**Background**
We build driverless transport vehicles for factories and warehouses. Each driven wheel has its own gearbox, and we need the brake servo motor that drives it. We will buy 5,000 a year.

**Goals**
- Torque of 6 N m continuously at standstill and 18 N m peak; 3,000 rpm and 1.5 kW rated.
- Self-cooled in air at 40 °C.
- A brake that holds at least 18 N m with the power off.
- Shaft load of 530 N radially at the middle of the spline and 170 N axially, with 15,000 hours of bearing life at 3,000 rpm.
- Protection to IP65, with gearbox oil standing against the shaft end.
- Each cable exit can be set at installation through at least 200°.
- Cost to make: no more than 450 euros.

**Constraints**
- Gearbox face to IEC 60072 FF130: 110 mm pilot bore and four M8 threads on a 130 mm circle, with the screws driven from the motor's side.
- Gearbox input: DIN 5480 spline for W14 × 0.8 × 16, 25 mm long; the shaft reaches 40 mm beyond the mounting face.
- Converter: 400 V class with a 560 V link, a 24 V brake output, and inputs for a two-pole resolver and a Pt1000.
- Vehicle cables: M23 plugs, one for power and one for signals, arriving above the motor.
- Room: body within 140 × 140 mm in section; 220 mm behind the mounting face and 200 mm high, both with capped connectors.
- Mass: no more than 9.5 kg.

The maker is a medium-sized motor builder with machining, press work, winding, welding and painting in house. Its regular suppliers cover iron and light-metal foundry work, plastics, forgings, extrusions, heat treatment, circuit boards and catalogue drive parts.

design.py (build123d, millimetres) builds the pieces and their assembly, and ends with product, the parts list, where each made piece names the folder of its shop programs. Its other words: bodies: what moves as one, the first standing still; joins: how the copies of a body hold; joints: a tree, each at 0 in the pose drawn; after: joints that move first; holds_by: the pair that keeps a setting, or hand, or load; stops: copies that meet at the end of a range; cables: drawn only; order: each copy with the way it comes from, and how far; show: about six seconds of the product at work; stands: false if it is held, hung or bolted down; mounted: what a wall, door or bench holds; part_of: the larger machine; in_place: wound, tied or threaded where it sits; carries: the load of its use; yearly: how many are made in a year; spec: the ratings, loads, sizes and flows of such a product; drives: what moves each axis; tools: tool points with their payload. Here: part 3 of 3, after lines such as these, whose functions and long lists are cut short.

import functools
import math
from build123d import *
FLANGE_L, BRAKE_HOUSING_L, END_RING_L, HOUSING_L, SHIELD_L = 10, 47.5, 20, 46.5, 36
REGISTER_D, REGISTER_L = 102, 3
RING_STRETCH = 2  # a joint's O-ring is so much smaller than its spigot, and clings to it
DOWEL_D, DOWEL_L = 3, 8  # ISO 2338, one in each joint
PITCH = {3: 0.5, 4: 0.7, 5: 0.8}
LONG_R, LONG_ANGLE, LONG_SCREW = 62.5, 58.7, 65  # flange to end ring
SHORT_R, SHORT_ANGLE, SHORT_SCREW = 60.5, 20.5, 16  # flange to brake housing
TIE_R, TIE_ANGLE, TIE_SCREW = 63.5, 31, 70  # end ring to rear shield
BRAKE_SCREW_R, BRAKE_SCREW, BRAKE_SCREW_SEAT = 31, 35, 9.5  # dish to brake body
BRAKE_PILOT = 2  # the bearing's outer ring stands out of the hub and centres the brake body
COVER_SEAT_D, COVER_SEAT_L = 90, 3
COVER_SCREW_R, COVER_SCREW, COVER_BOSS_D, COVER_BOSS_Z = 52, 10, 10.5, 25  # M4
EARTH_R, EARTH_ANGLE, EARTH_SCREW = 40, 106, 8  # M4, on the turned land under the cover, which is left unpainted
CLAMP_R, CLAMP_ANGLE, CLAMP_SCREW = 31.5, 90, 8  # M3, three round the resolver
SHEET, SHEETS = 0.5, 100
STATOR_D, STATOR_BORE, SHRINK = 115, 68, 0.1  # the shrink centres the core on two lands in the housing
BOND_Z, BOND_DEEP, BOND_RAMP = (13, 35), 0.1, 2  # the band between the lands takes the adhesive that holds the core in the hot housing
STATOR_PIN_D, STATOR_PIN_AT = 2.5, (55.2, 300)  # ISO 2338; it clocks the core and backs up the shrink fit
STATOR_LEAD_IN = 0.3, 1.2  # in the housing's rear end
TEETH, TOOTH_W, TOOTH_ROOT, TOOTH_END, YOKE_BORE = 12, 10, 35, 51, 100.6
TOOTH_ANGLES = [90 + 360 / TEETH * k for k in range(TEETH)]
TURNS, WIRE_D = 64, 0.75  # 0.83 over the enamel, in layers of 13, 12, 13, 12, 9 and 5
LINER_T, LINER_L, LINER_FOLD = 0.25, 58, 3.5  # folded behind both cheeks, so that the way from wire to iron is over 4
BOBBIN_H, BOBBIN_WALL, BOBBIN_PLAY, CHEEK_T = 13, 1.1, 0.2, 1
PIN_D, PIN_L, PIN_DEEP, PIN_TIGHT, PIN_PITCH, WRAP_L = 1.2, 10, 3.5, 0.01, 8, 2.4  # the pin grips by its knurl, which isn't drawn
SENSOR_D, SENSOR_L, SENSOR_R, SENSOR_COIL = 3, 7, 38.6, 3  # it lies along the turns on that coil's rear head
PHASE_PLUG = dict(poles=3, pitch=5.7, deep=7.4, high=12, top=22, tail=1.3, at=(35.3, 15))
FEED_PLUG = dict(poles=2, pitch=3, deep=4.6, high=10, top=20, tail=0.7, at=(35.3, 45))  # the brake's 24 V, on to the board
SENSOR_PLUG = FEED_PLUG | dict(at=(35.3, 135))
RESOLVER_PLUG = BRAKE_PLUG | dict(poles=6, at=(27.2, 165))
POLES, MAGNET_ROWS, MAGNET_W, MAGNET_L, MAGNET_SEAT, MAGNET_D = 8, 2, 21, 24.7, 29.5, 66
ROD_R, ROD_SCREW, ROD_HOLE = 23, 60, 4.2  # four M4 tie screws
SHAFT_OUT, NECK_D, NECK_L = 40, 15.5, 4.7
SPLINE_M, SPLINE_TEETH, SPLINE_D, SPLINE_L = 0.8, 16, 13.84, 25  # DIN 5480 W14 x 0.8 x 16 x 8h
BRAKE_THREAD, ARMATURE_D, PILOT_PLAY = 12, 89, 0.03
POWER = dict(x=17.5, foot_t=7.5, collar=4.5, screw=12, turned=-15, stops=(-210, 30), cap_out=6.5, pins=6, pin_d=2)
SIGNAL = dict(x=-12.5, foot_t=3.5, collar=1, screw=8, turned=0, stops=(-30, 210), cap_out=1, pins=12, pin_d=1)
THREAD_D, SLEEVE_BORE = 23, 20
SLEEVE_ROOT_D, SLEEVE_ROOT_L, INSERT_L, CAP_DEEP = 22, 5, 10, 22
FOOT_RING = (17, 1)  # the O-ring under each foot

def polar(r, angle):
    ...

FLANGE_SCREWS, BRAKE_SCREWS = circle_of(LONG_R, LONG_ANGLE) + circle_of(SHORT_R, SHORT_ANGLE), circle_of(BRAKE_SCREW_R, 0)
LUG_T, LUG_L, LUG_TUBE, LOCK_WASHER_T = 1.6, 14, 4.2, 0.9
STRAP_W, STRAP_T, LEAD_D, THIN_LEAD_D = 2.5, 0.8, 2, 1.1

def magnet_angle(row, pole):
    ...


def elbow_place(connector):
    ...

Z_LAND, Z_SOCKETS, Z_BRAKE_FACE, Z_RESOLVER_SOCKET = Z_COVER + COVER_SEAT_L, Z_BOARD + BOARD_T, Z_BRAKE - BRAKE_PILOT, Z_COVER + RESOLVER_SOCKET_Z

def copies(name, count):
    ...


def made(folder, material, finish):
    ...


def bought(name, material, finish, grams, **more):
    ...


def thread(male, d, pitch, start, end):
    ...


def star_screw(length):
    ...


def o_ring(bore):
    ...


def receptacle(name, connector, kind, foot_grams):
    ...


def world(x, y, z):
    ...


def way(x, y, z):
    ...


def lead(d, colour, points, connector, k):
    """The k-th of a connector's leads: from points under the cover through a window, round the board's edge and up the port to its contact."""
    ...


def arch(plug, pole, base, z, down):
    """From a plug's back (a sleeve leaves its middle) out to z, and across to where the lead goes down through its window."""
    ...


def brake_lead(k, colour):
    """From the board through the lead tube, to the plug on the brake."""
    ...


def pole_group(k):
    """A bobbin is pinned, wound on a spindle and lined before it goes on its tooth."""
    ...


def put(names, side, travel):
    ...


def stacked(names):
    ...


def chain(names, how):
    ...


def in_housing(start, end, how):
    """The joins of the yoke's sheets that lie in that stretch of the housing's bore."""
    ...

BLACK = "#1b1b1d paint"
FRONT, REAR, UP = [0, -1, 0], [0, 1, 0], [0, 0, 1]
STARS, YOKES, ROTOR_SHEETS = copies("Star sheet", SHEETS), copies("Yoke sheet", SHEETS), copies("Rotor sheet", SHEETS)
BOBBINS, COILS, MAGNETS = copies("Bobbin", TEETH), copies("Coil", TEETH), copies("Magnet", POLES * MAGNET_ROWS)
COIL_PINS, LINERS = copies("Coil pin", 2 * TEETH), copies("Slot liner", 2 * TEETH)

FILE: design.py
BOARD_SOCKETS, PLUGS = ["Phase socket-1", *copies("Pair socket", 2)], ["Phase plug-1", *copies("Pair plug", 2), "Resolver plug-1", "Brake plug-1"]
BRAKE = "permanent-magnet holding brake 22 N m, 24 V 19 W, 92 across, bore 25, centring 52"
RESOLVER = "hollow-shaft resolver size 21, two poles, 7 V 10 kHz, bore 17"
SHAFT_SEAL = "rotary shaft seal 30 x 45 x 7, type AS, FKM"
AXIS = world(0, 0, 0)
BEND = 3.1  # the leads' bend radius, in diameters
Z_LOOM, LOOM_R = (152, 153.8), (52, 56)  # the planes of the thick and the thin leads behind the board; their radii there and under the ports
EARTH_X, EARTH_Y, EARTH_Z = *polar(EARTH_R, EARTH_ANGLE), Z_LAND + LUG_TUBE / 2

product = {
    "name": "Wheel-drive servo motor",
    "yearly": 5000,
    "part_of": "wheel drive of a mobile robot",
    "stands": False,
    "mounted": ["Flange shield-1"],
    "pieces": {
        "Flange shield": made("flange_shield", "aluminium A380", "aluminium"),
        "Brake housing": made("brake_housing", "aluminium A380", BLACK),
        "End ring": made("end_ring", "aluminium A380", BLACK),
        "Stator housing": made("stator_housing", "aluminium A380", BLACK),
        "Rear shield": made("rear_shield", "aluminium A380", BLACK),
        "Rear cover": made("rear_cover", "aluminium A380", BLACK),
        "Shaft": made("shaft", "alloy steel 42CrMo4", "steel"),
        "Star sheet": made("star_sheet", "electrical steel M400-50A", "steel"),
        "Yoke sheet": made("yoke_sheet", "electrical steel M400-50A", "steel"),
        "Rotor sheet": made("rotor_sheet", "electrical steel M400-50A", "steel"),
        "Bobbin": made("bobbin", "PPS-GF40", "#e6e0cc plastic"),  # for class F; UL 94 V0 by nature
        "Link board": made("link_board", "FR4", "green"),
        "Lead tube": made("lead_tube", "stainless steel 304", "bright steel"),
        "End plate": made("end_plate", "aluminium 6061-T6", "aluminium"),
        "Bandage ring": made("bandage_ring", "aluminium 6061-T6", "aluminium"),
        "Coil": bought(f"enamelled copper wire {WIRE_D} mm, grade 2, class F, 9.3 m, wound in {TURNS} turns, 7 W at 4.4 A", "copper", "copper", 38),
        "Coil pin": bought(f"knurled bobbin terminal pin {PIN_D} x {PIN_L}, tinned", "phosphor bronze", "tin", 0.1),
        "Slot liner": bought(f"formed slot liner, aramid paper {LINER_T}, class H, channel {BOBBIN_H} x {LINER_FOLD}, cut {LINER_L} long", "aramid paper", "#efe6c8 plastic", 0.3),
        "Bandage": bought("glass fabric tape, soaked in epoxy, wound 0.4 thick", "glass fabric", "#c9b77a plastic", 10),
        "Magnet": bought("NdFeB loaf magnet N38UH 21 x 24.7 x 3.5, R33", "neodymium", "nickel", 11.4),
        "Temperature sensor": bought("Pt1000 winding sensor in a double sleeve, 3 x 7, legs sleeved in PTFE", "ceramic in PTFE", "white plastic", 0.15),
        "Phase socket": bought("keyed board header, 3 poles, pitch 5.7, 600 V 23 A", "LCP", "black plastic", 2),
        "Phase plug": bought("keyed latching plug with crimp contacts, 3 poles, pitch 5.7, 600 V 23 A, 130 C", "PA6-GF30 V0", "white plastic", 3),
        "Pair socket": bought("keyed board header, 2 poles, pitch 3, 250 V 5 A", "LCP", "black plastic", 0.4),
        "Pair plug": bought("keyed latching plug with crimp contacts, 2 poles, pitch 3, 250 V 5 A, 130 C", "PA6-GF30 V0", "white plastic", 0.6),
        "Brake socket": bought(BRAKE, "LCP", "black plastic", 0.2),
        "Brake plug": bought("keyed latching plug with crimp contacts, 2 poles, pitch 2, 100 V 3 A", "PA6 V0", "white plastic", 0.2),
        "Resolver socket": bought(RESOLVER, "LCP", "black plastic", 0.4),
        "Resolver plug": bought("keyed latching plug with crimp contacts, 6 poles, pitch 2, 100 V 3 A", "PA6 V0", "white plastic", 0.5),
        "Brake body": bought(BRAKE, "mild steel S235", "zinc steel", 780, threads=[thread(False, 5, PITCH[5], (*p, -BRAKE_PILOT), (*p, BRAKE_THREAD)) for p in BRAKE_SCREWS]),
        "Brake armature": bought(BRAKE, "mild steel S235", "nitrided grey steel", 400),
        "Resolver stator": bought(RESOLVER, "laminated steel and copper", "steel", 170),
        "Resolver rotor": bought(RESOLVER, "laminated steel and copper", "steel", 80),
        "Tolerance ring": bought("tolerance ring 17 x 10", "stainless spring steel 301", "bright steel", 0.8, flexible=True),
        "Front bearing inner": {"bought": "BEARING 6205"},
        "Front bearing outer": {"bought": "BEARING 6205"},
        "Rear bearing inner": {"bought": "BEARING 6204"},
        "Rear bearing outer": {"bought": "BEARING 6204"},
        "Wave spring": bought("wave spring washer for bearing 6204, 46.6 x 39.2 x 0.5, 80 N", "spring steel", "bright steel", 1.96, flexible=True),
        "Seal race": bought("inner ring IR 25 x 30 x 17, hardened, ground without lead, edges rounded for a seal", "bearing steel 100Cr6", "bright steel", 28),
        "Shaft seal": bought(SHAFT_SEAL, "rubber FKM", "black rubber", 13),
        "Garter spring": bought(SHAFT_SEAL, "stainless spring steel 301", "bright steel", 0.4),
        "Bearing circlip": bought("shaft circlip DIN 471 25 x 1.2, groove 23.9 x 1.3", "spring steel", "blackened spring steel", 1.838),
        "Rotor circlip": bought("shaft circlip DIN 471 30 x 1.5, groove 28.6 x 1.6", "spring steel", "blackened spring steel", 3.158),
        "Brake key": bought("parallel key DIN6885 A 8 x 7 x 20, steel C45", "steel C45", "bright steel", 8),
        "Rotor key": bought("parallel key DIN6885 A 8 x 7 x 50, steel C45", "steel C45", "bright steel", 21),
        "Long flange screw": star_screw(LONG_SCREW),
        "Short flange screw": star_screw(SHORT_SCREW),
        "Tie screw": star_screw(TIE_SCREW) | {"finish": BLACK},
        "Brake screw": star_screw(BRAKE_SCREW),
        "Rotor screw": {"bought": f"ISO4762 M4x{ROD_SCREW}"},
        "Rotor nut": {"bought": "ISO4032 M4"},
        "Cover screw": {"bought": f"ISO4762 M4x{COVER_SCREW}", "finish": "blackened steel"},
        "Resolver screw": {"bought": f"ISO4762 M3x{CLAMP_SCREW}"},
        "Resolver cleat": bought("synchro clamp cleat for M3, 9 across, step 0.5", "stainless steel 303", "bright steel", 1.1),
        "Bonded seal": bought("bonded seal M5, 5.7 x 9 x 1, steel ring with a sealing lip", "mild steel", "zinc steel", 0.25),
        "Earth screw": {"bought": f"ISO4762 M4x{EARTH_SCREW}"},
        "Earth washer": bought("spring lock washer M4, DIN 127 B, 4.1 x 7.6 x 0.9", "zinc steel", "zinc steel", 0.186),
        "Earth lug": bought("bare ring terminal for 1 to 2.5 mm2, M4", "copper, tinned", "tin", 1.2),
        "Power foot screw": {"bought": f"ISO4762 M3x{POWER['screw']}", "finish": "blackened steel"},
        "Signal foot screw": {"bought": f"ISO4762 M3x{SIGNAL['screw']}", "finish": "blackened steel"},
        "Dowel": {"bought": f"ISO2338 {DOWEL_D}x{DOWEL_L}"},
        "Stator pin": {"bought": f"ISO2338 {STATOR_PIN_D}x{DOWEL_L}"},
        "Front O-ring": o_ring(REGISTER_D - RING_STRETCH),
        "Stator O-ring": o_ring(STATOR_D - RING_STRETCH),
        "Cover O-ring": o_ring(COVER_SEAT_D - RING_STRETCH),
        "Foot O-ring": o_ring(FOOT_RING[0]),
        **receptacle("Power", POWER, "M23 power connector, angled and rotatable, 6 pins, 630 V 30 A, IP67", 34),
        **receptacle("Signal", SIGNAL, "M23 signal connector, angled and rotatable, 12 pins, 160 V 7 A, IP67", 16),
        "Power cable tie": bought("cable tie 2.5 x 100, heat-stabilised", "PA6", "white plastic", 0.1),
        "Signal cable tie": bought("cable tie 2.5 x 100, heat-stabilised", "PA6", "white plastic", 0.1),
        "Dust cap": bought("M23 x 1 protective screw cap", "HDPE", "#1e1f21 plastic", 4, threads=[thread(False, THREAD_D, 1, (0, 0, 0), (0, 0, CAP_DEEP))]),
        "Rating label": bought("self-adhesive foil label 40 x 27", "PET", "#6a6a6c plastic", 0.2),
        "Sticker": bought("self-adhesive foil dot 20", "PET", "#8a4244 plastic", 0.06),
    },
    "bodies": {
        "frame": [],
        "rotor": ["Shaft-1", "Brake key-1", "Rotor key-1", *ROTOR_SHEETS, *MAGNETS, *copies("End plate", 2), *copies("Rotor screw", 4), *copies("Rotor nut", 4),
                  "Bandage-1", *copies("Bandage ring", 2), "Bearing circlip-1", "Rotor circlip-1", "Seal race-1", "Front bearing inner-1", "Rear bearing inner-1",
                  "Brake armature-1", "Resolver rotor-1", "Tolerance ring-1"],
        "power elbow": ["Power elbow-1", "Power snap ring-1", "Power sleeve-1", "Power insert-1", "Dust cap-1"],
        "signal elbow": ["Signal elbow-1", "Signal snap ring-1", "Signal sleeve-1", "Signal insert-1", "Dust cap-2"],
    },

    # Every screw and nut but the earth screw is also locked with adhesive, and the resin bonds all of the winding; neither is drawn
    "joins": [
        *chain(STARS, "glue"), *chain(YOKES, "glue"), *chain(ROTOR_SHEETS, "glue"),  # the strip comes with bonding varnish, baked under pressure
        *in_housing(REGISTER_L, BOND_Z[0] - BOND_RAMP, "press"), *in_housing(BOND_Z[1] + BOND_RAMP, HOUSING_L - STATOR_LEAD_IN[1], "press"),  # shrunk in
        *in_housing(*BOND_Z, "glue"),  # filled one-part epoxy of class H, cured at 130 C, so that the housing presses on it at any lower temperature
        *[[star, yoke, "press"] for star, yoke in zip(STARS, YOKES)],  # both stacks stand on one plate; the yoke goes on at 150 C, with 0.12 of play, and closes on the teeth
        *[[coil, bobbin, "linked"] for coil, bobbin in zip(COILS, BOBBINS)],
        *[[liner, BOBBINS[k // 2], "glue"] for k, liner in enumerate(LINERS)],
        *[[pin, BOBBINS[k // 2], "press"] for k, pin in enumerate(COIL_PINS)],
        *[[COILS[k // 2], pin, "solder"] for k, pin in enumerate(COIL_PINS)],
        *[[name, "Link board-1", "solder"] for name in (*COIL_PINS, *BOARD_SOCKETS, "Temperature sensor-1")],
        ["Temperature sensor-1", COILS[SENSOR_COIL], "glue"],  # pressed into heat-conducting epoxy of class H, before the winding is impregnated
        *[[plug, plug.replace("plug", "socket"), "snap"] for plug in PLUGS],
        ["Lead tube-1", YOKES[SHEETS // 2], "glue"],  # the resin bonds it to all the sheets; the middle one is named
        *[[sheet, "Shaft-1", "press"] for sheet in ROTOR_SHEETS],
        # each magnet is glued to all the sheets under it; the middle one is named
        *[[magnet, ROTOR_SHEETS[(2 * (k // POLES) + 1) * SHEETS // (2 * MAGNET_ROWS)], "glue"] for k, magnet in enumerate(MAGNETS)],
        *[["Bandage-1", plate, "glue"] for plate in copies("End plate", 2)],
        *[[ring, "Bandage-1", "press"] for ring in copies("Bandage ring", 2)],
        *[[name, "Shaft-1", "press"] for name in ("Front bearing inner-1", "Rear bearing inner-1")],
        ["Seal race-1", "Shaft-1", "glue"],  # retaining compound, which also seals under the ring
        *[[name, "Shaft-1", "snap"] for name in ("Bearing circlip-1", "Rotor circlip-1", "Tolerance ring-1")],
        ["Resolver rotor-1", "Tolerance ring-1", "press"],
        ["Shaft seal-1", "Flange shield-1", "press"],  # its rubber is 0.3 oversize, and is drawn as it sits
        *[[f"{name} sleeve-1", f"{name} {part}-1", "press"] for name in ("Power", "Signal") for part in ("elbow", "insert")],  # as their maker fixes them
        *[[pin, seat, "press"] for pin, seat in zip(copies("Dowel", 4), ("Brake housing-1", "End ring-1", "Stator housing-1", "Rear shield-1"))],
        ["Stator pin-1", "End ring-1", "press"],
        ["Rating label-1", "Stator housing-1", "glue"], ["Sticker-1", "Brake housing-1", "glue"],
    ],
    "joints": [
        {"name": "shaft", "type": "hinge", "on": "frame", "moves": "rotor", "at": AXIS, "axis": FRONT},
        # Alone such a connector turns about 280 degrees; each is drawn with the 240 that its neighbour leaves it, once that is turned aside
        *[{"name": f"{name.lower()} swivel", "type": "hinge", "on": "frame", "moves": f"{name.lower()} elbow", "at": list(elbow_place(c).position), "axis": UP,
           "range": [stop - c["turned"] for stop in c["stops"]], "holds_by": [f"{name} foot-1", f"{name} elbow-1"], "after": aside}
          for name, c, aside in (("Power", POWER, {"signal swivel": 90}), ("Signal", SIGNAL, {"power swivel": -90 - POWER["turned"]}))],
    ],
    "stops": [{"joint": f"{name.lower()} swivel", "at": stop - c["turned"], "between": [f"{name} elbow-1", f"{name} foot-1"]} for name, c in (("Power", POWER), ("Signal", SIGNAL)) for stop in c["stops"]],
    # All twelve coils and sixteen magnets drive; 6 N m is the lasting torque at stall, and 4.7 at 3000 rpm
    "drives": [{"joint": "shaft", "by": ["Coil-1", "Magnet-1"], "rated": 6, "peak": 18, "speed": 18000, "brake": True}],
    "tools": [{"on": "Shaft-1", "at": world(0, 0, SPLINE_L / 2 - SHAFT_OUT), "payload_kg": 54}],
    # Rails, all from the vehicle's converter, which is fused and limits the current, and whose stop circuit cuts the phases and lets the brake fall in:
    #   U, V, W: 3 x 400 V from a 560 V link, 4.4 A at stall, 15 A peak; power pins 1, 2 and 6 (30 A), 1 mm2, to the phase plug, the link board and its twelve coils in star
    #   earth: power pin 3, 1 mm2, to the lug on the rear shield
    #   brake: 24 V, 0.8 A from the converter's brake output, with breaker, contactor and varistor; power pins 4 and 5, 0.25 mm2, to a pair plug on the board,
    #     and from the board through the lead tube to the brake plug
    #   resolver: 7 V, 10 kHz, 60 mA from the converter's resolver input; three pairs in one sleeve from the signal connector to the resolver plug
    #   Pt1000: 1 mA from the converter's temperature input; one pair from the signal connector to the other pair plug
    # The connectors' leads are laid while the rear shield is open, and their crimped contacts are then clicked into the plugs.
    # The brake's leads are drawn through their tube before it goes on the stator.
    "cables": [
        lead(LEAD_D, "black", arch(PHASE_PLUG, 0, Z_SOCKETS, 180, (34.5, 68)), POWER, 3),
        lead(LEAD_D, "brown", arch(PHASE_PLUG, 1, Z_SOCKETS, 177.5, (34.5, 64)), POWER, 4),
        lead(LEAD_D, "grey", arch(PHASE_PLUG, 2, Z_SOCKETS, 175, (34.5, 60)), POWER, 5),
        lead(LEAD_D, "green", [(EARTH_X + LUG_L - 5, EARTH_Y, EARTH_Z), (EARTH_X + LUG_L + 7.5, EARTH_Y, EARTH_Z)], POWER, 0),
        lead(THIN_LEAD_D, "red", arch(FEED_PLUG, 0, Z_SOCKETS, 171.5, (40.5, 70)), POWER, 1),
        lead(THIN_LEAD_D, "blue", arch(FEED_PLUG, 1, Z_SOCKETS, 170, (40.5, 68)), POWER, 2),
        brake_lead(0, "red"),
        brake_lead(1, "blue"),
        lead(LEAD_D, "white", arch(RESOLVER_PLUG, None, Z_RESOLVER_SOCKET, 184.5, (34, 121)), SIGNAL, 0),
        lead(THIN_LEAD_D, "yellow", arch(SENSOR_PLUG, 1, Z_SOCKETS, 171.5, (40.5, 120.5)), SIGNAL, 2),
        lead(THIN_LEAD_D, "yellow", arch(SENSOR_PLUG, 0, Z_SOCKETS, 170, (38.5, 121)), SIGNAL, 1),
    ],
    "order": [
        *[pole_group(k) for k in range(TEETH)],
        {"group": "star", "steps": [*stacked(STARS), *[put(f"@pole {k + 1}", way(*polar(1, a), 0), 25) for k, a in enumerate(TOOTH_ANGLES)]]},
        {"group": "yoke", "steps": stacked(YOKES)},
        {"group": "board", "steps": [{"put": ["Link board-1"]}, put(BOARD_SOCKETS, REAR, 5), put("Temperature sensor-1", FRONT, 8)]},
        {"group": "stator", "steps": [{"put": ["@star"]}, put("@yoke", FRONT, 65), put("Lead tube-1", FRONT, 70), put("@board", REAR, 15)]},
        {"group": "core", "steps": [
            *stacked(["End plate-1", *ROTOR_SHEETS, "End plate-2"]), put(copies("Rotor screw", 4), FRONT, 65), put(copies("Rotor nut", 4), REAR, 10),
            *[put(name, way(*polar(1, magnet_angle(*divmod(k, POLES))), 0), 10) for k, name in enumerate(MAGNETS)],
            {"put": ["Bandage-1"], "in_place": "wound"}, put("Bandage ring-1", FRONT, 10), put("Bandage ring-2", REAR, 10)]},
        {"group": "runner", "steps": [
            {"put": ["Shaft-1"]}, put(["Brake key-1", "Rotor key-1"], way(1, 0, 0), 15), put("@core", REAR, 120), put("Rotor circlip-1", REAR, 60),
            put(["Rear bearing inner-1", "Rear bearing outer-1"], REAR, 50), put("Tolerance ring-1", REAR, 25), put(["Brake body-1", "Brake armature-1", "Brake socket-1"], FRONT, 120),
            put(["Front bearing inner-1", "Front bearing outer-1"], FRONT, 80), put("Bearing circlip-1", FRONT, 65), put("Seal race-1", FRONT, 65)]},
        {"group": "back", "steps": [
            {"put": ["Rear shield-1"]}, put("Wave spring-1", FRONT, 40), put("Dowel-4", FRONT, 10), {"put": ["Power cable tie-1", "Signal cable tie-1"], "in_place": "tied"},
            put(copies("Foot O-ring", 2), UP, 10), put(["Power foot-1", "Signal foot-1"], UP, 20), put(copies("Power foot screw", 4) + copies("Signal foot screw", 4), UP, 35),
            *[put([f"{name} {part}-1" for part in ("elbow", "snap ring", "sleeve", "insert")], UP, 30) for name in ("Power", "Signal")],
            put("Earth lug-1", REAR, 10), put("Earth washer-1", REAR, 10), put("Earth screw-1", REAR, 15)]},
        {"group": "front", "steps": [{"put": ["Flange shield-1"]}, put("Front O-ring-1", REAR, 30)]},
        {"put": ["End ring-1"]}, put("Dowel-2", FRONT, 10), put("Stator pin-1", REAR, 10), put("Stator O-ring-1", REAR, 10),
        {"group": "housing", "steps": [{"put": ["Stator housing-1"]}, put("Dowel-3", FRONT, 10)]},
        put("@housing", REAR, 10), put("@stator", REAR, 100), put("Stator O-ring-2", REAR, 40), put("@back", REAR, 40), put(copies("Tie screw", 4), FRONT, 90),
        put("@runner", FRONT, 160), put("Brake plug-1", FRONT, 15), put("Front O-ring-2", FRONT, 110), put("Brake housing-1", FRONT, 110), put("Dowel-1", FRONT, 10), put("@front", FRONT, 80),
        put(copies("Bonded seal", 4), FRONT, 15), put(copies("Brake screw", 4), FRONT, 50), put(copies("Short flange screw", 4), FRONT, 30), put(copies("Long flange screw", 4), FRONT, 80),
        put(["Shaft seal-1", "Garter spring-1"], FRONT, 60),  # last, with its air side leading and its lip in view
        put(["Resolver stator-1", "Resolver rotor-1", "Resolver socket-1"], REAR, 30), put(copies("Resolver cleat", 3), REAR, 30), put(copies("Resolver screw", 3), REAR, 35),
        put(PLUGS[:4], REAR, 40), put("Cover O-ring-1", REAR, 30), put("Rear cover-1", REAR, 35), put(copies("Cover screw", 4), REAR, 40),
        put("Dust cap-1", [*polar(1, POWER["turned"] - 90), 0], 25), put("Dust cap-2", FRONT, 25), put(["Rating label-1", "Sticker-1"], UP, 5),
    ],
    "show": [{"move": {"shaft": 720}, "seconds": 2.5}, {"move": {"shaft": -360}, "seconds": 2.5},
             {"move": {"power swivel": -90, "signal swivel": 100}, "seconds": 1}, {"move": {"power swivel": 0, "signal swivel": 0, "shaft": 0}, "seconds": 1}],
    "carries": [{"on": ["Shaft-1"], "newtons": 530}],
    "spec": {
        "grams": 8500,
        "size": [126, 230, 178], "volts": 400, "watts": 1500, "ip": 65,
        "mates": [["Flange shield-1", "PCD 130"]],
        "loads": [{"on": "Shaft-1", "newtons": 530, "way": [0, 0, -1], "at": world(0, 0, SPLINE_L / 2 - SHAFT_OUT)},
                  {"on": "Shaft-1", "newtons": 170, "way": REAR, "at": world(0, 0, -SHAFT_OUT)}, {"joint": "shaft", "newton_metres": 18}],
    },
}
